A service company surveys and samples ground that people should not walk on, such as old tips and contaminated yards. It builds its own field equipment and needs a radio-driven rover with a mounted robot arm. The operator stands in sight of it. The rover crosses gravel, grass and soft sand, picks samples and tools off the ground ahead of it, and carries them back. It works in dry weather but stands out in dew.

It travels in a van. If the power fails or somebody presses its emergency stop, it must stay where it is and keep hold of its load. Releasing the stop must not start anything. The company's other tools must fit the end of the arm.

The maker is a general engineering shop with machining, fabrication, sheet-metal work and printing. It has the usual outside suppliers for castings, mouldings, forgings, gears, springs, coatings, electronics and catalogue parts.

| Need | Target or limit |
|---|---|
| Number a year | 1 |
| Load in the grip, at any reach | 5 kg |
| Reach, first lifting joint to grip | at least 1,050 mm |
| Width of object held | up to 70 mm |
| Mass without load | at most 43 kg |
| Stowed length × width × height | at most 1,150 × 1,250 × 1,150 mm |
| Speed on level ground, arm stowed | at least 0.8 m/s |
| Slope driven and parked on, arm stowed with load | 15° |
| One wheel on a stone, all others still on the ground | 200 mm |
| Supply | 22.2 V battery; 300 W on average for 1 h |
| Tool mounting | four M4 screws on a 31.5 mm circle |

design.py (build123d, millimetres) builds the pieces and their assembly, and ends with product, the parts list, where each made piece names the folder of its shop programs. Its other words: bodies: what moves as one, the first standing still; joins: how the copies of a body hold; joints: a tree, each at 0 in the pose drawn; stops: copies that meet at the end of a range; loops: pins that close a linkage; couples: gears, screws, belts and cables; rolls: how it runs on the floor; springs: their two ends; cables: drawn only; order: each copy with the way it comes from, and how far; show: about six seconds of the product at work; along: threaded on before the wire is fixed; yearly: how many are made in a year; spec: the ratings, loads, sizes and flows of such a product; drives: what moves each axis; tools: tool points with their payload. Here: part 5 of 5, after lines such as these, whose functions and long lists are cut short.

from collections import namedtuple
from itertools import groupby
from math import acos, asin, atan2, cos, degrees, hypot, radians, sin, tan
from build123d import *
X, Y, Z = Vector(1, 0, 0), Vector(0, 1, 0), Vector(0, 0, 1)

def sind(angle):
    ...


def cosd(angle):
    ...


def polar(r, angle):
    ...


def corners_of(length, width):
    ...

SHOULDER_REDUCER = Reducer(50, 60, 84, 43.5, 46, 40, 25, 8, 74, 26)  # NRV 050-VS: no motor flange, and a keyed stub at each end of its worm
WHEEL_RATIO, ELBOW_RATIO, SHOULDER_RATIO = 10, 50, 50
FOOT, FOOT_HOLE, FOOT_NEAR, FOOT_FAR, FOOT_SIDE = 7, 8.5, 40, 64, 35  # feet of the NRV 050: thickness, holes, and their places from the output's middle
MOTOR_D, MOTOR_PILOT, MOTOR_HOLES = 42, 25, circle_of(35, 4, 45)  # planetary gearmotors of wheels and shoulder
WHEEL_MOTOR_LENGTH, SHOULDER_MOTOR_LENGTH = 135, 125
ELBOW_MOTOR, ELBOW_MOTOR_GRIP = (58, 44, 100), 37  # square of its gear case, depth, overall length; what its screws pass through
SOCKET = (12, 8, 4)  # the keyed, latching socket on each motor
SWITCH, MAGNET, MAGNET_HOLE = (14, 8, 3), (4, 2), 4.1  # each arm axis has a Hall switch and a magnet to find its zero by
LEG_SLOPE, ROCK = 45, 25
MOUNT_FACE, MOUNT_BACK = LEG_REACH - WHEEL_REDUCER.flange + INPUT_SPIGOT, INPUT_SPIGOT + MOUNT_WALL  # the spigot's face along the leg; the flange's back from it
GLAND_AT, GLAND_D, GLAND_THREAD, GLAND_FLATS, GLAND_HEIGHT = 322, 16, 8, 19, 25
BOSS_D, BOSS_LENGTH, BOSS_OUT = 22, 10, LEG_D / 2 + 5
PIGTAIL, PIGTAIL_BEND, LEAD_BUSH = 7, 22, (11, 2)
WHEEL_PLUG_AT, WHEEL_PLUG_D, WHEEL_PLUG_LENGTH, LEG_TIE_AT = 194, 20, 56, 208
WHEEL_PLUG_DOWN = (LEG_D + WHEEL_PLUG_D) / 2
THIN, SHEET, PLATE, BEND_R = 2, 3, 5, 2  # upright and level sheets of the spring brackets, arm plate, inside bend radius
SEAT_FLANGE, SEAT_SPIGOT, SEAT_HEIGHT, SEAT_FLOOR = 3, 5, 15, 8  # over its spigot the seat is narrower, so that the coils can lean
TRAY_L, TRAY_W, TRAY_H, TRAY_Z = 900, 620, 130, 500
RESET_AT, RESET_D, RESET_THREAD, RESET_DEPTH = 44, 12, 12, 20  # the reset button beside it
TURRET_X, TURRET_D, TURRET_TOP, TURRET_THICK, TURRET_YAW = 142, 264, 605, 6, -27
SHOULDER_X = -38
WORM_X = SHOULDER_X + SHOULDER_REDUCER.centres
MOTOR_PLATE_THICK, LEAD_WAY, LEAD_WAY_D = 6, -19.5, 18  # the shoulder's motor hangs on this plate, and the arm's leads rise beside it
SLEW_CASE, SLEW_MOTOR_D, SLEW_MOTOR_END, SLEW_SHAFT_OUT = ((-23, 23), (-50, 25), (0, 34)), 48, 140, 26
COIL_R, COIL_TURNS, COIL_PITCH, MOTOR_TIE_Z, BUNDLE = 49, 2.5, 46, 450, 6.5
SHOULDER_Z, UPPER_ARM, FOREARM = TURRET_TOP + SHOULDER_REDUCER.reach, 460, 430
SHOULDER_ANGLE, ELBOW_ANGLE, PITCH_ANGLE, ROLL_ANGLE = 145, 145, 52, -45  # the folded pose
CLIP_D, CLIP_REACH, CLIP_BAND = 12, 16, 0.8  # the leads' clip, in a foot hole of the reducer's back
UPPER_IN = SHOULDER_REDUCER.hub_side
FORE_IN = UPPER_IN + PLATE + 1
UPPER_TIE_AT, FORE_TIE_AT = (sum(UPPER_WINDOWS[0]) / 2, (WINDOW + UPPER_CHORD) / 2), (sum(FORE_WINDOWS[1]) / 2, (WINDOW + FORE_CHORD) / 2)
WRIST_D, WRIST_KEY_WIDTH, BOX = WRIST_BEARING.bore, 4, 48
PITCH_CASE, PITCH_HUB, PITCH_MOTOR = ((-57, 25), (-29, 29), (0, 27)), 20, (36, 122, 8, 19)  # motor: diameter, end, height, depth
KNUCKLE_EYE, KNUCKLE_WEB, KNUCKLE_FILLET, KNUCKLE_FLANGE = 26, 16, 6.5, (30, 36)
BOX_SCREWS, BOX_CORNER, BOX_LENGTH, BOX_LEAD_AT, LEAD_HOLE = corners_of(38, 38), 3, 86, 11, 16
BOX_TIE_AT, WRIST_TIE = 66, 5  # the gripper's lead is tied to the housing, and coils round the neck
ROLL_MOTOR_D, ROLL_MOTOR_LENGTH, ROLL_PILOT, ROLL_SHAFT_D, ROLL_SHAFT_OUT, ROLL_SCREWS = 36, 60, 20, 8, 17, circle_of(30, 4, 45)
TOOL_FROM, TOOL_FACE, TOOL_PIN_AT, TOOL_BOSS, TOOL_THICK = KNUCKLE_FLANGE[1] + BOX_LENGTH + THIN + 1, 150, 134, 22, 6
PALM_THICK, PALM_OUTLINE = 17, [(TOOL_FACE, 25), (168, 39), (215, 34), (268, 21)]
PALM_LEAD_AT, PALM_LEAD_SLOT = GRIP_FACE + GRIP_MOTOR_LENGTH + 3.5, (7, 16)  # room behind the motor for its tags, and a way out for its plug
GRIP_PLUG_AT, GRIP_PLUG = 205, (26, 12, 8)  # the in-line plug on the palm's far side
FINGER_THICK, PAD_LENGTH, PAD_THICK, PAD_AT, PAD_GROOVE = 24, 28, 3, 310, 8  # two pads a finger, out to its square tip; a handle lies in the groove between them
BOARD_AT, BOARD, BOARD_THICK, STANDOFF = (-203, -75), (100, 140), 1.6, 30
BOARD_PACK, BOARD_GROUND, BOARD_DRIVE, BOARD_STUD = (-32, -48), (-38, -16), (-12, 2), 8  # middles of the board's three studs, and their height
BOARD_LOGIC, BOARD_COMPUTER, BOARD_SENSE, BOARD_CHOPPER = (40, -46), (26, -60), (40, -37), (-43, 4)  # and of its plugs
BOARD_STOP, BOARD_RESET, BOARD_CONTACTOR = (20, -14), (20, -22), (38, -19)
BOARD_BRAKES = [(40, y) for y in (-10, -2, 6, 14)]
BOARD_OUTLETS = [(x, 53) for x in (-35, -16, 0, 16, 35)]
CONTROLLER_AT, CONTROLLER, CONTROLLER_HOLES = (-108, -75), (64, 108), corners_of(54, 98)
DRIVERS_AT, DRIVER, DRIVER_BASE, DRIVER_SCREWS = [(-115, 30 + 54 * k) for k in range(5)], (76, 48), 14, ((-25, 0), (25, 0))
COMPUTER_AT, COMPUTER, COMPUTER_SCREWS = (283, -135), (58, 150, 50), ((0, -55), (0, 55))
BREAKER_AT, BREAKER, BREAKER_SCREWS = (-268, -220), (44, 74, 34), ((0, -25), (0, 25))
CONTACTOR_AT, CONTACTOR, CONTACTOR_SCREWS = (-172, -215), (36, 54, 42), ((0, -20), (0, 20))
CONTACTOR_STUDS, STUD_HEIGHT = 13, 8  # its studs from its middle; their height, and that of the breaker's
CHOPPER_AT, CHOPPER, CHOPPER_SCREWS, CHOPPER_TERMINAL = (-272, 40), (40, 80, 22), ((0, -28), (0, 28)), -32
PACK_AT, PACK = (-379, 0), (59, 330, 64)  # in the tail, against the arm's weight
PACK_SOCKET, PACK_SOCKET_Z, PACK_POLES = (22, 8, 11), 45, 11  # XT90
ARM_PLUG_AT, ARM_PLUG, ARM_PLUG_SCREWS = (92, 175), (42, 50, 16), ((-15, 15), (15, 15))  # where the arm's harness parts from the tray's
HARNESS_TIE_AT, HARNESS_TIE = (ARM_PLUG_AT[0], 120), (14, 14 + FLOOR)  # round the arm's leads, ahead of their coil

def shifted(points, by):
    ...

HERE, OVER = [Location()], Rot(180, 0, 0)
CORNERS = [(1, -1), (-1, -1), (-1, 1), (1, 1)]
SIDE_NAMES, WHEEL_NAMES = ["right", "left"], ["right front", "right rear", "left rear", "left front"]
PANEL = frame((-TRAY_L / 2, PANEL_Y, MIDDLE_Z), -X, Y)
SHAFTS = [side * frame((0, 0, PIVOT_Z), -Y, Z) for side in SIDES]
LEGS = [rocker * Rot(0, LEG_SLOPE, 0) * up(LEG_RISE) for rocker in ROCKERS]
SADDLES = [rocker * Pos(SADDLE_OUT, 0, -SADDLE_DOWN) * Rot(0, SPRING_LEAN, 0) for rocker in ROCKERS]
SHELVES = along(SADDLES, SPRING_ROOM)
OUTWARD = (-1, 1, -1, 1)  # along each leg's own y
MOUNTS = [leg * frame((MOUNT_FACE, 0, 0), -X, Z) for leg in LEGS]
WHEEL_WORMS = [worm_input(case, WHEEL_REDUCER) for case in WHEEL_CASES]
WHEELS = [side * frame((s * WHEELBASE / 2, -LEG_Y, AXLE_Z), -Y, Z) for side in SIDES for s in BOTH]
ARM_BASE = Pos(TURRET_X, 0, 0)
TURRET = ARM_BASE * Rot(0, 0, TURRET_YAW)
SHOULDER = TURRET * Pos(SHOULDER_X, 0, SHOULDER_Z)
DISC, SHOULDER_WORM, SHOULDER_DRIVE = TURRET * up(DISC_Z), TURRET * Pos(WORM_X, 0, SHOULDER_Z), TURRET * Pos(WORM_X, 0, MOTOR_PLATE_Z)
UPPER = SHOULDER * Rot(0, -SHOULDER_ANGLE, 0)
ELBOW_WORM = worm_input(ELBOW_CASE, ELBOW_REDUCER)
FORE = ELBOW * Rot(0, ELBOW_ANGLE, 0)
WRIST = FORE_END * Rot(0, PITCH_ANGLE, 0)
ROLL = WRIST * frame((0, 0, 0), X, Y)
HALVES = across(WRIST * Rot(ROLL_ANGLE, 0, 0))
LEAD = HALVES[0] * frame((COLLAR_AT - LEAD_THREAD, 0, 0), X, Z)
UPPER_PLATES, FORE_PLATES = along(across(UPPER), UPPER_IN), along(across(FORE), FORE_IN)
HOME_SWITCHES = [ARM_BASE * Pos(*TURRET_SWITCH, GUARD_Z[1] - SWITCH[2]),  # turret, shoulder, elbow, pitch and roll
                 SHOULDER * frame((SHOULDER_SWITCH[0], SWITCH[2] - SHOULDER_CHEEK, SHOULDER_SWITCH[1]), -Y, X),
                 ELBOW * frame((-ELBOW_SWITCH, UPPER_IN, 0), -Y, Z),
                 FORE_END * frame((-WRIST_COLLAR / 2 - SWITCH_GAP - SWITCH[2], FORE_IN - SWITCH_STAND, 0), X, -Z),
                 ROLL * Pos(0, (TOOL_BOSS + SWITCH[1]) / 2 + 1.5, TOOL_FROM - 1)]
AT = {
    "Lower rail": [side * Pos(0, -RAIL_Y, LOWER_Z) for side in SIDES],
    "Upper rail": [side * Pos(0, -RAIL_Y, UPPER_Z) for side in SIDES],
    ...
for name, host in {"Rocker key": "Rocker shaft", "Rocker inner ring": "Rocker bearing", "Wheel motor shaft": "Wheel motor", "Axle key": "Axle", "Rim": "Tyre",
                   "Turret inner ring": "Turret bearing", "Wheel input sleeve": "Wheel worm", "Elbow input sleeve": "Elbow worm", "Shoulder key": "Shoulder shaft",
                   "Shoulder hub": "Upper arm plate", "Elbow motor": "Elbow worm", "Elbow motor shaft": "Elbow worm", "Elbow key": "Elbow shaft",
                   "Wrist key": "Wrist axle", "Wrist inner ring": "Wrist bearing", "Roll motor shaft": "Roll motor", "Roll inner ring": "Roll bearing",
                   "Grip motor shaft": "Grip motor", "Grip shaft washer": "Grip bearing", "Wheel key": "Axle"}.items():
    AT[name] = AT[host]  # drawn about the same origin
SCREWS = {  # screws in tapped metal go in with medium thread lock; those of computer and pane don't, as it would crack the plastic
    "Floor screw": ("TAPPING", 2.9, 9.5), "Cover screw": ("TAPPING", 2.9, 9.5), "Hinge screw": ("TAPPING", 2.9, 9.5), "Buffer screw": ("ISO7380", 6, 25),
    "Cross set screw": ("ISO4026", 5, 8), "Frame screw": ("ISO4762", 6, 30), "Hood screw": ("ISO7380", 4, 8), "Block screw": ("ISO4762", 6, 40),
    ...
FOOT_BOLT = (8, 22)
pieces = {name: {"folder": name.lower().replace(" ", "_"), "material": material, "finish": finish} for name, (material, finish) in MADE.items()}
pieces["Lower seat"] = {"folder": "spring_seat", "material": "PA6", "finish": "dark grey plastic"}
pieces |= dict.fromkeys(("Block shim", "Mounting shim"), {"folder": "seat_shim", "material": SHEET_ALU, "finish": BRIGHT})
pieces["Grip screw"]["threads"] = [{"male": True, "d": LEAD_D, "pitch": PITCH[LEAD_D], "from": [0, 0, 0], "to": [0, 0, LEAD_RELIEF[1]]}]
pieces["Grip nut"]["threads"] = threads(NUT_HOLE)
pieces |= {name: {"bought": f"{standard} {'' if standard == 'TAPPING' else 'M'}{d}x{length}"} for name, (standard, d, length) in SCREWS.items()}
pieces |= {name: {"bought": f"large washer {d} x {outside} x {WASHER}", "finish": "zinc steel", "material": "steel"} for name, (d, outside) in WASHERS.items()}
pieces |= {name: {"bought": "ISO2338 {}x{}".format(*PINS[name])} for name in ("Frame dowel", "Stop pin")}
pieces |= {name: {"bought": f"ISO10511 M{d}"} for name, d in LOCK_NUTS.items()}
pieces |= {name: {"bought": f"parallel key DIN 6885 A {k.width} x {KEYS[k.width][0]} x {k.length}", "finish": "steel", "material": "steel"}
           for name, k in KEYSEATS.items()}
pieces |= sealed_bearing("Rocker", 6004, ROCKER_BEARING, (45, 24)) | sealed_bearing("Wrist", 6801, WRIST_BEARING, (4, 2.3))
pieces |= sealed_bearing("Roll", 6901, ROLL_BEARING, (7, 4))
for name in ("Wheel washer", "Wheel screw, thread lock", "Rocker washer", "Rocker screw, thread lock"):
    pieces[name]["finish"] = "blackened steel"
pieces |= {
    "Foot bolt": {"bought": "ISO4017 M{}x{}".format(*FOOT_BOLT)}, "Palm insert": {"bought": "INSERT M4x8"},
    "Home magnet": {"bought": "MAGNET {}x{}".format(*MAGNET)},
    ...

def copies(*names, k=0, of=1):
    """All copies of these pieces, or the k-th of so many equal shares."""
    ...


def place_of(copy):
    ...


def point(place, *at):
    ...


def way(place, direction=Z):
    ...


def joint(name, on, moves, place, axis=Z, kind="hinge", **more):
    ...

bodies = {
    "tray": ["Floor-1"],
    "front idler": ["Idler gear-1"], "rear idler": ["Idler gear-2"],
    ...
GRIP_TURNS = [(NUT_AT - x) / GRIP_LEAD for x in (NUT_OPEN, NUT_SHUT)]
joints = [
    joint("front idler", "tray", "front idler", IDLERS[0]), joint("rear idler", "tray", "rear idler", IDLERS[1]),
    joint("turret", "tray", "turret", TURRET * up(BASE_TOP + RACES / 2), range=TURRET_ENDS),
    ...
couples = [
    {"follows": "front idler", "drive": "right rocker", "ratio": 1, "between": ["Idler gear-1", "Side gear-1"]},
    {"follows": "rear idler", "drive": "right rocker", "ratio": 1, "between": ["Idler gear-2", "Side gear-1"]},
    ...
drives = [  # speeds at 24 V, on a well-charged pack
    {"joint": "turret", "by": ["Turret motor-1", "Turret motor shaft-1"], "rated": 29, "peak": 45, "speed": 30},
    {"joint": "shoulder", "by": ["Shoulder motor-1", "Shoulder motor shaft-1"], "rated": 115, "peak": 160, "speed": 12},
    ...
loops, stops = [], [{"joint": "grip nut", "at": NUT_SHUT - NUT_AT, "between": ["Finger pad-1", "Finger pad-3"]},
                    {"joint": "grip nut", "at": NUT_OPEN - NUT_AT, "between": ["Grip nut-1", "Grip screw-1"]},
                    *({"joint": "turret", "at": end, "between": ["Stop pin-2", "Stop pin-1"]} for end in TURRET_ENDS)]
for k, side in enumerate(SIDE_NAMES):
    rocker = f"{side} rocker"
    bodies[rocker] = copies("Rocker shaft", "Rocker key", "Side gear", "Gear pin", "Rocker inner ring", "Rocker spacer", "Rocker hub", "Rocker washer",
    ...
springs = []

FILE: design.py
for k, corner in enumerate(WHEEL_NAMES):
    wheel, rotor, rocker = f"{corner} wheel", f"{corner} rotor", f"{SIDE_NAMES[k // 2]} rocker"
    bodies[wheel] = copies("Wheel worm wheel", "Axle", "Axle key", "Axle washer", "Axle screw, thread lock", "Tyre", "Rim", "Valve", "Drive disc", "Rim screw",
                           "Wheel key", "Wheel washer", "Wheel screw, thread lock", k=k, of=4)
    bodies[rotor] = copies("Wheel worm", "Wheel input sleeve", "Wheel motor shaft", k=k, of=4)
    joints += [joint(wheel, rocker, wheel, Pos(WHEELS[k].position), Y), joint(rotor, rocker, rotor, WHEEL_WORMS[k])]
    couples.append({"follows": rotor, "drive": wheel, "ratio": WHEEL_RATIO * CORNERS[k][0], "between": copies("Wheel worm", "Wheel worm wheel", k=k, of=4),
                    "unit": True})
    drives.append({"joint": wheel, "by": copies("Wheel motor", "Wheel motor shaft", k=k, of=4), "rated": 17, "peak": 24, "speed": 390, "brake": True})
    springs.append({"copy": f"Rocker spring-{k + 1}", "from": [rocker, point(SADDLES[k], 0, 0, SEAT_FLANGE)],
                    "to": ["tray", point(SHELVES[k], 0, 0, -SEAT_FLANGE)]})
    stops.append({"joint": rocker, "at": -ROCK * CORNERS[k][0], "between": copies("Lower seat", "Rubber buffer", k=k, of=4)})

# ---------------------------------------------------------------- what holds


def joined(how, firsts, seconds):
    return [[a, b, how] for a in firsts for b in seconds]


def paired(how, first, second):
    return [[a, b, how] for a, b in zip(copies(first), copies(second))]


ends, tops = copies("End rail"), copies("Hinge rail")
members = copies("Floor member", "Bearing member", "Arm member")
joins = [  # the tray, the rockers and their saddles are TIG welded
    *joined("weld", copies("Lower rail"), ends + members), *paired("weld", "Lower rail", "Short member"), *joined("weld", copies("Upper rail"), tops),
    *(j for k in range(2) for j in joined("weld", copies("Post", k=k, of=2), [ends[k], tops[k]])),
    *(j for k in range(2) for j in joined("weld", copies("Shelf fin", k=k, of=2), copies("Lower rail", "Upper rail", k=k, of=2))),
    *paired("weld", "Shelf gusset", "Shelf fin"), *paired("weld", "Spring shelf", "Shelf fin"), *paired("weld", "Spring shelf", "Shelf gusset"),
    *(j for k in range(2) for j in joined("weld", copies("Shelf gusset", k=k, of=2), copies("Upper rail", k=k, of=2))),
    *(j for k in range(4) for j in joined("weld", copies("Saddle cheek", k=k, of=4), copies("Saddle top", k=k, of=4))),
    *joined("weld", ["Switch panel-1"], [ends[1], tops[1]]), *paired("weld", "Gland boss", "Leg"),
    *(j for k in range(2) for j in [[*copies("Leg", k=k, of=2), "weld"], *joined("weld", copies("Leg", k=k, of=2), copies("Rocker hub", k=k, of=2))]),
    *([f"Rocker bearing-{2 * k + n}", f"{holder}-{k + 1}", "press"] for k in range(2) for n, holder in ((1, "Gear block"), (2, "Bearing block"))),
    *([f"Frame dowel-{n}", f"Cross block-{k}", "press"] for n, k in ((1, 1), (2, 2), (3, 2), (4, 1))),
    *paired("press", "Gear pin", "Rocker shaft"), *paired("press", "Gear pin", "Side gear"),
    *(j for k in range(2) for j in joined("press", copies("Rocker inner ring", k=k, of=2), copies("Rocker shaft", k=k, of=2))),
    *joined("press", copies("Turret bearing"), ["Turret housing-1"]), ["Stop pin-1", "Turret housing-1", "press"], ["Stop pin-2", "Spindle-1", "press"],
    *([a, b, "glue"] for a, b in zip(copies("Home switch"), ("Pinion guard-1", "Switch block-1", "Upper arm plate-2", "Switch block-2", "Roll cap-1"))),
    ["Switch block-1", "Shoulder reducer-1", "glue"], ["Switch block-2", "Left forearm plate-1", "glue"],
    *([a, b, "glue"] for a, b in zip(copies("Home magnet"), ("Turret disc-1", "Upper arm plate-1", "Left forearm plate-1", "Wrist axle-1", "Tool flange-1"))),
    ["Wrist bearing-1", "Left forearm plate-1", "glue"], *joined("press", copies("Roll inner ring"), ["Roll shaft-1"]),
    ["Grip shaft washer-1", "Grip screw-1", "press"], ["Grip plug-1", "Gripper half-2", "glue"],
    *(j for k in range(2) for link, bush in (("Crank", "Crank bush"), ("Guide link", "Guide bush"))
      for j in joined("press", copies(bush, k=k, of=2), copies(link, k=k, of=2))),
    *(j for k in range(2) for j in joined("press", copies("Palm insert", k=k, of=2), copies("Gripper half", k=k, of=2))),  # knurled, and pressed in hot
    *joined("press", copies("Palm pin"), copies("Gripper half")),  # and shut in by their blind holes
    *(j for k in range(2) for j in joined("press", copies("Finger pin", k=k, of=2), copies("Finger", k=k, of=2))),
    *(j for k in range(2) for j in joined("glue", copies("Finger pad", k=k, of=2), copies("Finger", k=k, of=2))),
    *joined("tie", copies("Battery strap"), ["Battery-1"]),  # closed by hook and loop
    *joined("glue", copies("Battery pad"), ["Floor-1", "Battery-1"]),  # hook and loop with sticky backs: the pack peels off
    *joined("glue", copies("Lid leaf", "Lid pad"), ["Lid-1"]), *paired("glue", "Lid pad", "Upper rail"),  # the pads pull open by hand
    ["Slot edging-1", "Turret disc-1", "glue"], *paired("tie", "Leg tie", "Leg"), *paired("tie", "Leg tie", "Wheel plug"),
    ["Upper arm tie-1", "Upper arm plate-2", "tie"], ["Forearm tie-1", "Left forearm plate-1", "tie"], ["Wrist tie-1", "Roll housing-1", "tie"],
    ["Motor tie-1", "Shoulder motor-1", "tie"],  # the harness's tie is threaded through the floor's slots
]

# ---------------------------------------------------------------- order of assembly


def put(names, direction=Z, travel=60):
    return {"put": names, "from": list(direction), "travel": travel}


def fit(name, k=0, of=1, direction=Z, travel=None, also=()):
    """Copies that come along one of their own axes, those from one side in one step."""
    travel = travel or SCREWS.get(name, (40,))[-1] + 4
    return [put([c for copy in alike for c in (copy, *(copy.replace(name, other) for other in also))], toward, travel)
            for toward, alike in groupby(copies(name, k=k, of=of), key=lambda copy: way(place_of(copy), direction))]


def group(name, steps, direction=Z, travel=60, **path):
    return [{"group": name, "steps": steps}, {"put": ["@" + name], **path} if path else put(["@" + name], direction, travel)]


def keyed(name, key, k, of, direction, travel):
    return group(f"{name.lower()} {k + 1}", [*fit(name, k, of), *fit(key, k, of, X, 15)], way(AT[name][k], direction), travel)


def sideways(screw, mount):
    """Into the mount's neck from the side, then into its hole."""
    axis = Vector(way(mount))
    out = place_of(screw).position - mount.position - axis * MOUNT_BACK
    return {"put": [screw], "path": [[round(v, 3) for v in move] for move in (axis * 20, out)]}


def rocker_shaft(k):
    inner, outer = 2 * k, 2 * k + 1
    steps = [*fit("Rocker shaft", k, 2), *fit("Rocker bearing", inner, 4, -Z, 50, ["Rocker inner ring"]), *fit("Gear block", k, 2, -Z, 55),
             *fit("Side gear", k, 2, -Z, 40), *fit("Gear pin", k, 2), *fit("Rocker bearing", outer, 4, Z, 130, ["Rocker inner ring"]),
             *fit("Bearing block", k, 2, -Z, 130)]
    return [*group(f"rocker shaft {k + 1}", steps, way(SHAFTS[k]), 60), *fit("Frame screw", k, 2)]


def magnet(k):
    return fit("Home magnet", k, 5, -Z, 6)


def home_switch(k, direction=Z):
    return fit("Home switch", k, 5, direction, 16)


def blocked_switch(k, direction):
    return [*fit("Switch block", k // 2, 2, direction, 25), *home_switch(k)]


def leg_fittings(k):
    """A draw wire pulls the motor's lead out through the boss as the drive goes on; the gland goes over it, and its contacts into their plug last."""
    down = way(LEGS[k], X)
    saddle = [*fit("Saddle top", k, 4), *fit("Saddle cheek", k, 4, Y), *fit("Lower seat", k, 4), *fit("Seat screw", k, 4), *fit("Seat nut", k, 4, travel=15)]
    drive = [*fit("Motor mount", k, 4), *fit("Wheel motor", k, 4, -Z, 110, ["Wheel motor shaft"]), *fit("Wheel motor screw", k, 4),
             put(copies("Wheel reducer", "Wheel worm", "Wheel input sleeve", "Wheel worm wheel", k=k, of=4), down, 30),
             *(sideways(screw, MOUNTS[k]) for screw in copies("Flange screw", k=k, of=4)),
             *keyed("Axle", "Axle key", k, 4, Z, 70), *fit("Axle washer", k, 4, travel=10), *fit("Axle screw, thread lock", k, 4)]
    return [*fit("Leg sleeve", k, 4, travel=55), *group(f"saddle {k + 1}", saddle, way(SADDLES[k]), 140),
            *fit("Saddle bolt", k, 4), *fit("Saddle nut", k, 4, travel=15),
            *group(f"wheel drive {k + 1}", drive, down, 90), *fit("Leg screw, thread lock", k, 4, travel=12), *fit("Gland", k, 4, travel=15)]


def rocker(k):
    steps = [*fit("Leg", 2 * k, 4), put([f"Leg-{2 * k + 2}"], X * (2 * k - 1)), *fit("Rocker hub", k, 2, travel=70), *fit("Gland boss", k, 2, travel=15),
             *leg_fittings(2 * k), *leg_fittings(2 * k + 1)]
    return [*fit("Rocker spacer", k, 2, travel=115), *fit("Rocker key", k, 2, X, 15), *group(f"rocker {k + 1}", steps, way(SHAFTS[k]), 100),
            *fit("Rocker washer", k, 2, travel=10), *fit("Rocker screw, thread lock", k, 2), put(copies("Rocker spring", k=k, of=2), way(SHAFTS[k]), 90)]


def plate_with_hub(plate, hub, k, direction, fittings=()):
    return group(f"{hub.lower()} {k + 1}", [put([plate]), *fit(hub, k, 2, travel=25), *fit(f"{hub} screw", k, 2), *fittings], direction, 70)


right, left, tool, face = way(UPPER_PLATES[0]), way(UPPER_PLATES[1]), way(ROLL), way(HALVES[0])
differential_steps = [  # built on the bench; in the tray each foot is shimmed as it hangs, and both shafts must turn by hand once the bolts are tight
    *fit("Cross shaft"), *fit("Idler gear", travel=50), *fit("Thrust washer"), put(["Cross block-1"], X), put(["Cross block-2"], -X), *fit("Cross set screw"),
    *fit("Frame dowel", travel=15), *rocker_shaft(0), *rocker_shaft(1), *fit("Gear hood"), *fit("Hood screw"),
]
tray_steps = [
    put(["Lower rail-1"]), put(ends), put(["Lower rail-2"]), put(members + copies("Short member")), put(copies("Post")), put(copies("Upper rail")), put(tops),
    *fit("Shelf fin", direction=X), *fit("Shelf gusset", direction=X), *fit("Spring shelf", direction=Y, travel=90), *fit("Switch panel"),
    *fit("Member sleeve", direction=-Z, travel=30), *group("floor", [*fit("Floor"), *fit("Hatch edging", travel=10)], -Z), *fit("Floor screw"),
    *fit("Hinge leaf"), *fit("Hinge screw"),
    *fit("Upper seat", travel=100), *fit("Rubber buffer", direction=-Z, travel=100), *fit("Buffer screw"),
    *group("differential", differential_steps, path=[[0, 0, 22], [0, -720, 0]]),
    *fit("Block shim", direction=X, travel=30), *fit("Block screw"), *rocker(0), *rocker(1), put(copies("Pivot cover"), Z, 220), *fit("Cover screw"),
    *fit("Wheel key", direction=X, travel=15), *fit("Tyre", travel=200, also=["Rim", "Valve"]), *fit("Drive disc"), *fit("Rim screw"),
    *fit("Wheel washer", travel=10), *fit("Wheel screw, thread lock"),
]
shoulder_motor_steps = [*fit("Motor plate"), *fit("Plate grommet", travel=15), *fit("Shoulder motor", direction=-Z, also=["Shoulder motor shaft"]),
                        *fit("Shoulder motor screw"), *fit("Motor coupling hub", travel=25), *fit("Coupling set screw", 0, 2), *fit("Coupling disc", travel=10)]
shoulder_steps = [  # as it is lowered onto the disc, its upper stub is turned by hand until the tenon drops into the coupling's slot
    put(copies("Shoulder reducer", "Shoulder worm", "Shoulder worm wheel")), *fit("Worm coupling hub", travel=25), *fit("Coupling set screw", 1, 2),
    put(["Foot nut-1", "Clip nut-1"], left, 25), put(["Foot nut-2"], right, 25), *fit("Lead clip"), *fit("Clip screw"), *blocked_switch(1, Z),
]
slew_steps = [*fit("Mounting plate"), put(copies("Turret motor", "Turret motor shaft")), *fit("Turret motor screw"), *fit("Pinion"), *fit("Pinion set screw"),
              *fit("Pinion guard", travel=70), *fit("Guard screw", travel=70), *home_switch(0)]
turret_steps = [
    *fit("Turret housing"), *fit("Stop pin", 0, 2, travel=20), *fit("Turret bearing", 1, 2, -Z, 50, ["Turret inner ring"]), *fit("Race spacer", direction=-Z),
    *fit("Inner spacer", direction=-Z), *fit("Turret bearing", 0, 2, -Z, 20, ["Turret inner ring"]),
    *group("spindle", [*fit("Spindle"), *fit("Stop pin", 1, 2, travel=25)]), *group("shoulder motor", shoulder_motor_steps, -Z), *fit("Clamp screw"),
    *group("disc", [*fit("Turret disc"), *magnet(0), *fit("Slot edging", travel=10)]), *fit("Disc screw"), *group("shoulder", shoulder_steps),
    *({"put": [bolt], "path": [[0, 0, FOOT_BOLT[1] + 2], [25 * v for v in out]]} for bolt, out in zip(copies("Foot bolt"), (left, right))), *fit("Foot screw"),
    *group("turret drive", slew_steps, -Z, 210), *fit("Housing screw"), *fit("Notch pane", travel=15), *fit("Pane screw"),
]
elbow_steps = [put(copies("Elbow reducer", "Elbow worm", "Elbow input sleeve", "Elbow worm wheel")), *fit("Elbow motor", direction=-Z, also=["Elbow motor shaft"]),
               *fit("Elbow motor screw"), *fit("Elbow ring")]
link_steps = [step for k in range(2) for link, bush in (("Crank", "Crank bush"), ("Guide link", "Guide bush"))
              for step in group(f"{link.lower()} {k + 1}", [*fit(link, k, 2), *fit(bush, k, 2, travel=10)], face, 30)]
grip_drive_steps = [*fit("Grip screw"), put(["Grip nut-1"], way(LEAD, -Z)), *fit("Grip bearing", travel=10, also=["Grip shaft washer"]),
                    *fit("Grip motor", direction=-Z, also=["Grip motor shaft"]), *fit("Grip set screw")]
gripper_steps = [
    put(["Gripper half-2"]), put(copies("Palm pin"), face, 20), *group("grip drive", grip_drive_steps, face, 40), *link_steps,
    put(["Gripper half-1"], face, 30),
    *fit("Palm screw"), *fit("Palm insert", travel=12), *fit("Finger", direction=Y), *fit("Finger pin", travel=28), *fit("Finger pad", travel=10),
    *fit("Grip plug", travel=10), *fit("Tool flange", direction=-Z), *fit("Tool screw"), *magnet(4),
]
wrist_steps = [
    *fit("Roll housing"), *fit("Roll motor", direction=-Z, travel=85, also=["Roll motor shaft"]),
    *group("roll shaft", [*fit("Roll shaft"), *fit("Roll bearing", 0, 2, -Z, 12, ["Roll inner ring"]), *fit("Roll bearing", 1, 2, Z, 40, ["Roll inner ring"])],
           tool, 30),
    *fit("Roll set screw", travel=25), *fit("Roll cap"), *fit("Roll motor screw"), put(["Wrist knuckle-1"], way(ROLL, -Z)), *fit("Knuckle screw"),
    *home_switch(4), *group("gripper", gripper_steps, tool, 40), *fit("Tool pin"), *fit("Tool nut", travel=12),
]
arm_steps = [
    *group("turret", turret_steps, Z, 250), *fit("Mounting shim", direction=X, travel=30), *fit("Mounting screw"),
    *keyed("Shoulder shaft", "Shoulder key", 0, 1, Z, 130),
    *plate_with_hub("Upper arm plate-1", "Shoulder hub", 0, right, magnet(1)),
    put(copies("Upper arm spacer"), left), *fit("Upper spacer screw", 0, 2), *group("elbow", elbow_steps, left), *fit("Elbow reducer screw", 0, 2),
    *plate_with_hub("Upper arm plate-2", "Shoulder hub", 1, left, home_switch(2)), *fit("Upper spacer screw", 1, 2), *fit("Elbow reducer screw", 1, 2),
    *fit("Shoulder washer", travel=10), *fit("Shoulder screw, thread lock"),
    *keyed("Elbow shaft", "Elbow key", 0, 1, Z, 130), *plate_with_hub("Right forearm plate-1", "Elbow hub", 0, right), put(copies("Forearm spacer"), left, 110),
    *fit("Forearm spacer screw", 0, 2),
    put(copies("Pitch motor", "Pitch motor hub"), left), *fit("Pitch motor screw"), *group("wrist", wrist_steps, Z, 250),
    *keyed("Wrist axle", "Wrist key", 0, 1, Z, 90), *magnet(3),
    *plate_with_hub("Left forearm plate-1", "Elbow hub", 1, left, magnet(2) + blocked_switch(3, -Y)), *fit("Forearm spacer screw", 1, 2),
    *fit("Wrist bearing", travel=12, also=["Wrist inner ring"]),
    *fit("Elbow washer", travel=10), *fit("Elbow screw, thread lock"), *fit("Wrist washer", travel=10), *fit("Wrist screw"),
]
electric_steps = [
    *fit("Standoff", travel=140), *fit("Standoff screw"), *fit("Power board", travel=110), *fit("Controller", travel=110), *fit("Board screw"),
    *fit("Driver heat sink", travel=140, also=["Motor driver"]), *fit("Computer", travel=140), *fit("Breaker", travel=140), *fit("Arm plug", travel=140),
    *fit("Contactor", travel=140), *fit("Brake chopper", travel=140), *fit("Module screw"), *fit("Reset button", travel=25), *fit("Reset nut", travel=25),
    *fit("Stop switch", travel=60, also=["Stop button"]), *fit("Stop switch screw"), *fit("Battery pad", travel=140), *fit("Battery", travel=140),
    {"put": copies("Battery strap"), "in_place": "threaded"},
]
harness_steps = [*fit("Wheel plug", direction=X, travel=30),
                 {"put": copies("Leg tie", "Motor tie", "Upper arm tie", "Forearm tie", "Wrist tie", "Harness tie"), "in_place": "tied"},
                 *fit("Lead pot", direction=-Z, travel=120), *fit("Pot screw"),
                 *fit("Lid pad"), *group("lid", [put(["Lid-1"]), *fit("Lid leaf")])]  # the pack is plugged in last, before the lid is shut


# ---------------------------------------------------------------- wiring

RED, DARK, ORANGE, WHITE = "#b3201b rubber", "black rubber", "#d06a1e rubber", "white rubber"
MAIN, BRANCH, POWER_LEAD, ARM_LEAD, USB, SIGNAL, SENSOR = 7, 3, 5, 5, 4, 2.5, 2  # diameters
BOARD_TOP, DRIVER_TOP, BREAKER_TOP = TRAY_Z + STANDOFF + BOARD_THICK, TRAY_Z + DRIVER_BASE + 13, TRAY_Z + BREAKER[2] + STUD_HEIGHT


def on(body, place, *points):
    return [(body, Vector(point(place, *p))) for p in points]


def in_tray(*points):
    return on("tray", HERE[0], *points)


def plug(x, y, z, rise=12):
    """Two points, straight up from a terminal."""
    return in_tray((x, y, z), (x, y, z + rise))


def board_plug(at, offset=0, rise=26):
    return plug(BOARD_AT[0] + at[0] + offset, BOARD_AT[1] + at[1], BOARD_TOP, rise)


def driver_plug(k, x, y, lower=0, rise=12):
    return plug(DRIVERS_AT[k][0] + x, DRIVERS_AT[k][1] + y, DRIVER_TOP - lower, rise + lower)


def controller_plug(x, y, rise=12):
    return plug(CONTROLLER_AT[0] + x, CONTROLLER_AT[1] + y, TRAY_Z + STANDOFF + 10, rise)


def cable(d, finish, *stretches):
    """It runs smoothly through its points, and leaves its ends straight."""
    way_points = [p for stretch in stretches for p in stretch]
    steps = [(b - a).normalized() for (_, a), (_, b) in zip(way_points, way_points[1:])]
    ways = [steps[0], steps[0], *((a + b).normalized() for a, b in zip(steps[1:-1], steps[2:-1])), steps[-1], steps[-1]]
    return {"d": d, "finish": finish, "through": [[body, [round(v, 2) for v in p], [round(v, 3) for v in w]] for (body, p), w in zip(way_points, ways)]}


def pack_lead(pole):
    """Out of the pack's socket."""
    return on("tray", AT["Battery"][0], *((PACK_POLES / 2 * pole, PACK[1] / 2 + PACK_SOCKET[1] + d, PACK_SOCKET_Z) for d in (0, 10)))


def lug(x, y, z, angle, layer=0):
    """Level, away from a stud; a second lug lies on the first."""
    return in_tray(*((x + u, y + v, z + MAIN * (layer + 0.3)) for u, v in ((0, 0), polar(18, angle))))


def board_stud(at, angle, layer=0):
    return lug(BOARD_AT[0] + at[0], BOARD_AT[1] + at[1], BOARD_TOP + BOARD_STUD, angle, layer)


def breaker_stud(s, angle):
    return lug(BREAKER_AT[0], BREAKER_AT[1] + 26 * s, BREAKER_TOP, angle)


def contactor_stud(s, angle):
    return lug(CONTACTOR_AT[0], CONTACTOR_AT[1] + CONTACTOR_STUDS * s, TRAY_Z + CONTACTOR[2] + STUD_HEIGHT, angle)


def switch_stud(x, y=0):
    return on("tray", PANEL, (x, y, SHEET - 45), (x, y, SHEET - 60))


def plugged(body, place, mouth, out, length=14):
    """Straight into a socket."""
    return on(body, place, *(tuple(Vector(mouth) + out * d) for d in (length, 0)))


def wheel_lead(k, d, finish, start, side, turns=0):
    """From the tray, slack to the leg, and round it to the socket on its underside, in which it is potted. side: its place among the three."""
    inward, r = -OUTWARD[k], WHEEL_PLUG_DOWN - side
    first, last, steps = (100, WHEEL_PLUG_AT - 36, 6 * turns + 3) if turns else (WHEEL_PLUG_AT - 78, WHEEL_PLUG_AT - 24, 3)
    winding = [(first + (last - first) * n / steps, inward * r * sind(60 * n), r * cosd(60 * n)) for n in range(1, steps)]
    return cable(d, finish, start, on(f"{SIDE_NAMES[k // 2]} rocker", LEGS[k], *winding, *((WHEEL_PLUG_AT - x, 0, -r) for x in (8, 0))))


def pigtail(k):
    """A wheel motor's own lead: down through the gland, round the drip loop, and into its plug."""
    r, level = PIGTAIL_BEND, -WHEEL_PLUG_DOWN - PIGTAIL_BEND
    bends = (((GLAND_AT + r, -r), range(90, 181, 30)), ((GLAND_AT - r, level), range(0, -180, -30)), ((GLAND_AT - 3 * r, level), range(30, 91, 30)))
    down, loop, up_to_plug = (shifted([polar(r, a) for a in angles], centre) for centre, angles in bends)
    through = [(GLAND_AT, -BOSS_OUT - z) for z in (-5, 0, GLAND_HEIGHT - 5, GLAND_HEIGHT)]
    points = [(MOUNT_FACE - MOUNT_BACK - WHEEL_MOTOR_LENGTH - LEAD_BUSH[1], 0), *down, *through, *loop, *up_to_plug,
              (WHEEL_PLUG_AT + WHEEL_PLUG_LENGTH, -WHEEL_PLUG_DOWN)]
    return cable(PIGTAIL, DARK, on(f"{SIDE_NAMES[k // 2]} rocker", LEGS[k], *((x, 0, z) for x, z in points)))


def in_bundle(n):
    """Where the n-th of the arm's five leads lies in their bundle: outward, and up."""
    return polar(ARM_LEAD - 0.6, 90 + 72 * n)


def arm_plug(n, s):
    u, v = in_bundle(n)
    return in_tray(*((ARM_PLUG_AT[0] - u, ARM_PLUG_AT[1] + s * (ARM_PLUG[1] / 2 + d), TRAY_Z + HARNESS_TIE[0] / 2 + v) for d in (0, 10)))


def tray_lead(k, channel, n, finish):
    """From a driver to the arm's plug."""
    (u, v), y = in_bundle(n), DRIVERS_AT[k][1] + 11 * channel
    return cable(ARM_LEAD, finish, driver_plug(k, 31, 11 * channel),
                 in_tray((-60, y + 12, 562), (-10, (y + 420) / 3, 574 + v), (52, 232 + u, 566 + v), (84 - u, 238 - v, 536)), arm_plug(n, 1)[::-1])


def coiled(n):
    """From the arm's plug through the floor's tie, and down the pot in a loose coil."""
    u, v = in_bundle(n)
    level = TRAY_Z + HARNESS_TIE[0] / 2 + v
    return [*arm_plug(n, -1), *in_tray(*((HARNESS_TIE_AT[0] - u, y, level) for y in (HARNESS_TIE_AT[1], 80, 40))),
            *on("tray", ARM_BASE, *((*polar(COIL_R + u, 180 + a), level - COIL_PITCH * a / 360) for a in range(0, round(360 * COIL_TURNS) + 1, 45)))]


def arm_lead(n, finish, *onward):
    """On up the shoulder's motor and the spindle, through the clip, and in a loop for the shoulder to the upper arm's tie. n: its place in the bundle."""
    b, (u, v) = ARM_LEAD * (n - 1.5), corners_of(ARM_LEAD - 0.5, ARM_LEAD - 0.5)[3 - n]
    tied, back, beside = WORM_X - MOTOR_D / 2 - BUNDLE, SHOULDER_X - SHOULDER_REDUCER.reach - CLIP_D / 2 - CLIP_BAND, FOOT_SIDE - CLIP_REACH
    rise = [(18, 42, 382), (-8, 33, 380), (-19, 12, 390), (tied - 1, 1, 415), *((tied, 0, MOTOR_TIE_Z + s) for s in (-10, 10)), (LEAD_WAY, 0, 505),
            (LEAD_WAY, 0, 545)]
    return cable(ARM_LEAD, finish, coiled(n),
                 on("turret", TURRET, *((x + v, y + u, z) for x, y, z in rise), (-20, b, 585), (-24.5, b, 603.5), (-42, b, 610.5), (-84, b + 2, 611),
                    (back - 1 + v, 12 + u, 637), *((back + v, beside + u, SHOULDER_Z + FOOT_NEAR + s) for s in (-16, 0, 10)), (-125, 22 + b, 739 + v),
                    (-146, 22 + b, 709), (-152, 22 + b, 645), (-188, 22 + b, 619), (-222, 24 + b, 650)),
                 on("upper arm", UPPER, (178, 28 + b, 66),
                    *((UPPER_TIE_AT[0] + s, UPPER_IN - ARM_LEAD - 0.3 + u, UPPER_TIE_AT[1] + v) for s in (-20, -8, 0, 12))), *onward)


def wrist_lead(n, finish, *onward):
    """On in two coils that draw out as the elbow opens, and round the inside of the elbow into the forearm."""
    b = ARM_LEAD * (n - 2)
    coils = [(286 + 1.3 * b + 7.5 * step, 24 * cosd(60 * step), -24 * sind(60 * step)) for step in range(12)]
    return arm_lead(n, finish, on("upper arm", UPPER, *coils, (388 + b, 24, -6), (394 + b / 2, 18 + b, -32)),
                    on("forearm", FORE, (84, 12 + b, 6), (130, 14 + b, 24), (177, 22 + b, 22)), *onward)


def through_tie(y):
    return on("forearm", FORE, *((FORE_TIE_AT[0] + s, FORE_IN - ARM_LEAD + y, FORE_TIE_AT[1]) for s in (-18, 0, 18)))


def breakout(k, x, y):
    """Over the differential, out between the side rails, and in a loop for the rocker."""
    (a, b), dy = CORNERS[k], DRIVERS_AT[k // 2 * 4][1]
    over = [[(-40 + x, (dy + y - 90) / 2, 600), (30 + x, -170, 585)], [(-76 + x, -40, 572), (-72 + x, -170, 560)], [], [(20, dy + y + 2, 585)]][k]
    loop = [(112, 325, 560), (104, 350, 526)] if k == 1 else [(126, 325, 574), (160, 348, 545), (152, 347, 495)]
    return in_tray(*over, *((a * along + x, b * out, z) for along, out, z in [(95, 280, 575), *loop]))


def switch_lead(k, body, start, out, *onward):
    """From a home switch to its motor's socket."""
    return cable(SENSOR, DARK, plugged(body, HOME_SWITCHES[k], start, out, 5)[::-1], *onward)


def turret_socket(x):
    return plugged("tray", AT["Turret motor"][0], (x, -SLEW_MOTOR_END - SOCKET[2], SLEW_MOTOR_D / 2 + 1), -Y)


def shoulder_socket(y):
    return plugged("turret", SHOULDER_DRIVE, (0, y, -SHOULDER_MOTOR_LENGTH - SOCKET[2]), -Z, 6)


def elbow_socket(y):
    return plugged("upper arm", ELBOW_WORM, (ELBOW_MOTOR[0] / 2 - ELBOW_MOTOR[2] - SOCKET[2], y, -ELBOW_MOTOR[1] / 2), -X)


def pitch_socket(y):
    return plugged("forearm", AT["Pitch motor"][0], (-PITCH_MOTOR[1] - SOCKET[2], y - PITCH_MOTOR[2], PITCH_MOTOR[3]), -X)


def roll_socket(y):
    return plugged("wrist", AT["Roll housing"][0], (ROLL_MOTOR_D / 2 - SOCKET[2], y, BOX_LEAD_AT), X, 16)


def computer_socket(x):
    return plugged("tray", AT["Computer"][0], (x, -COMPUTER[1] / 2 - SOCKET[2], COMPUTER[2] / 2), -Y)


def grip_plug(s, y=0):
    return plugged("gripper", AT["Grip plug"][0], (s * GRIP_PLUG[0] / 2, y, GRIP_PLUG[2] / 2), s * X)


supply = [
    cable(MAIN, RED, pack_lead(1), in_tray((-366, -226, 546), (-325, -244, 544)), breaker_stud(-1, 180)[::-1]),
    cable(MAIN, RED, breaker_stud(1, 80), in_tray((-256, -156, 544)), board_stud(BOARD_PACK, 235)[::-1]),
    cable(MAIN, RED, board_stud(BOARD_PACK, 210, 1), in_tray((-295, -165, 562), (-350, -214, 568)), switch_stud(10)[::-1]),
    cable(MAIN, RED, switch_stud(-10), in_tray((-310, -247, 566), (-235, -232, 558)), contactor_stud(-1, 180)[::-1]),
    cable(MAIN, RED, contactor_stud(1, 130), in_tray((-212, -152, 554), (-222, -118, 549)), board_stud(BOARD_DRIVE, 255)[::-1]),
    cable(MAIN, DARK, pack_lead(-1), in_tray((-364, -203, 547), (-341, -207, 547), (-321, -190, 547), (-295, -135, 546)), board_stud(BOARD_GROUND, 215)[::-1]),
    *(cable(BRANCH, finish, board_plug((BOARD_CHOPPER[0], BOARD_CHOPPER[1] + 2.5 * s)), in_tray((-257 - 2 * s, -36, 582 - 2 * s)),
            plug(CHOPPER_AT[0] - 2.5 * s, CHOPPER_AT[1] + CHOPPER_TERMINAL, TRAY_Z + CHOPPER[2] + SOCKET[2])[::-1]) for s, finish in ((-1, RED), (1, DARK))),
    *(cable(BRANCH, finish, board_plug(BOARD_OUTLETS[4 - k], (2.5 if k % 4 else 3.6) * s),
            in_tray((BOARD_AT[0] + BOARD_OUTLETS[4 - k][0] / 2 + 22 + 3 * s, 27 * k, 574 + 4 * k)), driver_plug(k, -31, 4 * s - 10)[::-1])
      for k in range(5) for s, finish in ((-1, RED), (1, DARK))),
    cable(BRANCH, RED, board_plug(BOARD_LOGIC, 0, 20), in_tray((-150, -140, 562), (-112, -158, 548)),
          on("tray", AT["Controller"][0], (12, -68, 6), (12, -54, 6))),
    cable(BRANCH, RED, board_plug(BOARD_COMPUTER, 0, 20), in_tray((-150, -170, 574), (-50, -200, 570), (50, -205, 566), (150, -228, 546), (225, -256, 538),
          (260, -250, 529)), computer_socket(-12)),
]
signals = [
    cable(SIGNAL, WHITE, board_plug(BOARD_SENSE, 0, 20), in_tray((-152, -98, 566)), controller_plug(-28, -10)[::-1]),
    cable(SIGNAL, DARK, switch_stud(0, -12), in_tray((-350, -226, 588), (-280, -165, 594), (-208, -102, 584)), board_plug(BOARD_STOP, 0, 20)[::-1]),
    cable(SIGNAL, DARK, plugged("tray", AT["Reset button"][0], (0, 0, -RESET_DEPTH), -Z)[::-1], in_tray((-350, -196, 580), (-275, -168, 586), (-206, -112, 578)),
          board_plug(BOARD_RESET, 0, 20)[::-1]),
    cable(USB, DARK, plugged("tray", AT["Contactor"][0], (CONTACTOR[0] / 2 + SOCKET[2], 0, CONTACTOR[2] / 2), X)[::-1],
          in_tray((-116, -208, 542), (-138, -180, 584), (-164, -116, 588)), board_plug(BOARD_CONTACTOR, 0, 26)[::-1]),
    cable(USB, DARK, on("tray", AT["Controller"][0], (-10, -54, 6), (-10, -72, 6)),
          in_tray((-104, -190, 546), (-50, -216, 562), (50, -222, 560), (150, -246, 540), (240, -272, 536), (282, -260, 528)), computer_socket(12)),
    *(cable(SIGNAL, (ORANGE, WHITE)[k % 2], controller_plug(16 - 8 * k, 49), in_tray((-112 - 3 * k, 27 * k + 8, 572 + 3 * k)), driver_plug(k, -31, 13, 5)[::-1])
      for k in range(5)),
    switch_lead(0, "tray", (0, SWITCH[1] / 2, SWITCH[2] / 2), Y,
                on("tray", AT["Turret motor"][0], (10, 52, 52), (28, 44, 36), (28, -10, 28), (28, -110, 26), (24, -162, 25), (11, -168, 25)), turret_socket(3)),
    switch_lead(1, "turret", (-SWITCH[0] / 2, -2, SWITCH[2] / 2), -X,
                on("turret", SHOULDER, (-53, -FOOT_SIDE - 2, FOOT_NEAR + 2), (-63, -34, 38), (-68, -28, 20), (-67, -16, -30), (-54, -14, -54)),
                on("turret", TURRET, (-42, -13, 609), (-27, -12, 604), (LEAD_WAY, -7, 575), (LEAD_WAY, -6.4, 540), (LEAD_WAY, -6.4, 515), (-14.5, -6.4, 460),
                   (-14, -6.4, 440), (-11, -6, 404), (-3, -5, 386), (7, -4, 384)), shoulder_socket(-3)),
    switch_lead(2, "upper arm", (SWITCH[0] / 2, 0, SWITCH[2] / 2), X, on("upper arm", UPPER, (402, 40, 45), (372, 22, 78), (360, 8, 90)), elbow_socket(3)),
    switch_lead(3, "forearm", (-SWITCH[0] / 2, 0, SWITCH[2] / 2), -X,
                on("forearm", FORE, (409, 46, 20), (372, 42, 8), (335, 24, -4), (292, -2, 0), (279, -21, 8)), pitch_socket(-3)),
    switch_lead(4, "wrist", (SWITCH[0] / 2, 0, SWITCH[2] / 2), X,
                on("wrist", ROLL, (18, 23, 126), (19, 26, 118), (18, 25.5, 102), (20, 26, 78), (31, 21, 58), (37, 10, 49)), roll_socket(3)),
]
BRAKE_WAYS = [[(-130, -118, 582), (-40, -150, 590)], [(-140, -105, 584), (-100, -140, 576)], [(-160, -20, 596), (-130, 150, 596)],
              [(-140, -20, 590), (-60, 160, 594)]]
ARM_CHANNELS = [(2, -1, DARK), (2, 1, DARK), (3, 1, RED), (3, -1, DARK), (1, 1, DARK)]  # elbow, pitch, gripper, roll and shoulder: driver, channel, sheath
NECK_COIL = [(*polar(27, 120 - a), TOOL_FROM + 4 + a / 66) for a in range(45, 841, 53)]
motors = [
    *(wheel_lead(k, POWER_LEAD, RED if k == 1 else DARK, driver_plug(k // 2 * 4, 31, y) + breakout(k, 0, y), 2.5, 3 if k == 1 else 0)
      for k, y in enumerate((11, -11, -11, 11))),
    *(wheel_lead(k, SIGNAL, DARK, driver_plug(k // 2 * 4, 14, y, 5) + breakout(k, -7, y), -1.3) for k, y in enumerate((4, -4, -4, 4)) if k != 1),
    wheel_lead(1, SIGNAL, DARK, driver_plug(0, 14, -4, 5) + in_tray((-88, -30, 590), (-130, -190, 618), (-160, -285, 635), (-170, -318, 628), (-176, -332, 585),
        (-125, -343, 530)), -1.3),
    *(wheel_lead(k, SIGNAL, DARK, board_plug(BOARD_BRAKES[k], 0, 20) + in_tray(*BRAKE_WAYS[k]) + breakout(k, -11, 0)[k < 2:], -3.8) for k in range(4)),
    *(pigtail(k) for k in range(4)),
    cable(ARM_LEAD, RED, driver_plug(1, 31, -11), in_tray((-66, 40, 582), (0, -85, 584), (80, -110, 562), (150, -165, 552), (200, -188, 556)), turret_socket(-2)),
    *(tray_lead(k, channel, n, finish) for n, (k, channel, finish) in enumerate(ARM_CHANNELS)),
    arm_lead(0, DARK, on("upper arm", UPPER, (300, 34, 44), (345, 10, 80)), elbow_socket(-2)),
    wrist_lead(1, DARK, on("forearm", FORE, (240, -18, 12)), pitch_socket(2)),
    wrist_lead(2, RED, through_tie(-2.7), on("forearm", FORE, (345, 16, 14), (398, 6, 26)), on("wrist", WRIST, (8, -4, 38), (45, -12, 31)),
               on("wrist", ROLL, *((-14, (BOX + WRIST_TIE) / 2, KNUCKLE_FLANGE[1] + BOX_TIE_AT + s) for s in (-16, 0)), (-11, 27, 120), *NECK_COIL[:8]),
               on("gripper", ROLL, *NECK_COIL[8:]), on("gripper", HALVES[1], (150, 0, 28)), grip_plug(-1)),
    *(cable(SIGNAL, finish, grip_plug(1, y)[::-1],
            on("gripper", HALVES[1], (PALM_LEAD_AT - 10, y, PALM_THICK + 8), (PALM_LEAD_AT, y, PALM_THICK - 2), (PALM_LEAD_AT, y, 5)))
      for y, finish in ((-3, RED), (0, WHITE), (3, DARK))),  # the motor's two cores, and its encoder's lead
    wrist_lead(3, DARK, through_tie(2.3), on("forearm", FORE, (335, 44, 8), (378, 43, -26)), on("wrist", WRIST, (8, 44, -34), (38, 45, -16)), roll_socket(-2)),
    cable(ARM_LEAD, DARK, coiled(4), on("turret", TURRET, (26, 40, 380), (4, 32, 374), (3, 13, 375)), shoulder_socket(2)),
]

# Supply rails
#   22.2 V, 65 A at the most: one pack, so that no second one can discharge into it, and no plug is live once it is out. In 10 mm2: plus through the breaker,
#     which is its fuse and the master switch, to the power board's pack stud, and minus to the ground stud.
#   5 V, 2 A, from the pack stud, ahead of the stop switch: the board's regulator feeds computer and controller, and through the controller the drivers' logic, the
#     encoders and the home switches. They all go on counting when the stop is pressed.
#   22.2 V for the drives: pack stud, stop switch, contactor, drive stud, in 10 mm2; then a blade fuse and an outlet to each driver, 2.5 mm2 red and black.
#     Wheels: 11.8 A a motor at peak torque, XT60, 30 A fuse. Arm: 10, 7 and 2 A a driver at peak, XT30, fuses of 15, 10 and 5 A.
#     The brake chopper hangs on this rail by a 10 A fuse. When the rail is cut from the pack it holds it to 27 V, under the drivers' 30: it takes 220 W, and the
#     wheels give 165 at the most, down 20 degrees at 1 m/s; until the brakes have closed that is 75 J.
#   22.2 V, 1.1 A, the run rail, behind the stop's auxiliary contact. It feeds the contactor's coil. The reset button raises it from the pack; then it holds
#     itself from the drive stud, by a 2 A fuse and the contactor's auxiliary contact. The stop, the breaker or a flat pack drop it, and it stays out until the
#     stop is released and reset is pressed. It feeds the four brakes too, each by a plug and a thin twin lead, through a transistor that the controller
#     switches: they close with the rail, or with a dead controller. They hold 20 N m a wheel, and a slope of 30 degrees asks 10.
# Drivers, each commanded by the controller through an orange or white lead
#   1: right front and right rear wheel. 5: left rear and left front wheel. A twin 1.5 mm2 lead for each motor and a thin one for its encoder run with
#     the brake's to the plug under the leg; the motor's own 8-core lead goes on from there.
#   2: turret and shoulder. 3: elbow and wrist pitch. 4: wrist roll and gripper. One lead to each: two cores of 0.75 mm2, four for the encoder, and one for the
#     home switch, whose short lead joins it at the motor's socket. All but the turret's part at the arm's plug, the gripper's at the palm too.
#   Each driver limits its channels to the drives' peak torques. The plugs on the leads' ends aren't drawn
# Plugs on the power board: only those with the same pin-out are alike. 5 V: JST VH, 2-way. Stop contact: Micro-Fit 3.0, 2-way. JST XH: 2-way for the brakes,
#   3-way for reset, 4-way for the controller's signals, 5-way for the contactor.
# Two dividers on the board give the controller the pack's voltage and the run rail; USB joins controller and computer. When the run rail falls, or the voltage
# passes 26, the controller drops every command and closes the brakes. Reset only gives the power back: nothing moves until the operator starts anew by radio.
# The controller stores each joint's count, and checks it at the home switch after each start; the gripper finds its zero at its open stop. It must keep the gripper
# out of the tray. The arm's worms and the grip screw hold without current.
# Against tipping, the controller limits slope and speed by its tilt sensor and the joints' counts: by how far out and how high the load is. Each line holds for 5 kg
# in its worst pose, turn of the turret and heading. Slopes in degrees:
#   the load, from the turret and over the ground    a wheel lifts on    it tips on    it stops at    tipping there takes
#   arm folded                                       25                  32            20             6.5 J
#   within 0.7 m, under 1.2 m                        15                  22            12             5.0 J
#   within 0.7 m, higher                             11.5                18             8             5.4 J
#   within 0.9 m, under 0.8 m                        12                  19.5           9             5.1 J
#   anywhere else                                     7.5                15             4             5.6 J
# It drives at 0.3 m/s and brakes at 0.3 m/s2; a dead stop then gives 2.4 J. Only with the arm folded, and on less than 5 degrees, may it go 1 m/s.
# Nor does it let the arm move into a line whose stopping slope the ground exceeds.
cables = supply + signals + motors

product = {
    "name": "Four-wheel rover with a five-axis robot arm",
    "yearly": 1,
    "pieces": pieces,
    "bodies": bodies,
    "joins": joins,
    "joints": joints,
    "couples": couples,
    "loops": loops,
    "stops": stops,
    "springs": springs,
    "drives": drives,
    "tools": [{"on": "Gripper half-1", "at": point(HALVES[0], PAD_AT, 0, 0), "payload_kg": 5}],
    "rolls": {"along": [1, 0, 0], "wheels": [[f"{corner} wheel", f"Tyre-{k + 1}"] for k, corner in enumerate(WHEEL_NAMES)]},
    "cables": cables,
    "order": tray_steps + electric_steps + arm_steps + harness_steps,
    "show": [
        {"move": {"roll": 400, "turret": -TURRET_YAW, "elbow": -50, "wrist roll": -ROLL_ANGLE}, "seconds": 1.5},
        {"move": {"shoulder": 115, "elbow": -65, "wrist pitch": -15, "grip": GRIP_TURNS[0]}, "seconds": 1.8},
        {"move": {"grip": 0.7 * GRIP_TURNS[1]}, "seconds": 0.7},
        {"move": {"shoulder": 50, "elbow": -60, "wrist pitch": 20, "wrist roll": 135}, "seconds": 1.2},
        {"move": {"turret": 110, "roll": 0}, "seconds": 1.3},
    ],
    "spec": {"grams": 43000, "volts": 22.2, "watts": 300, "run_hours": 1, "use": "vehicle, outdoor"},
}
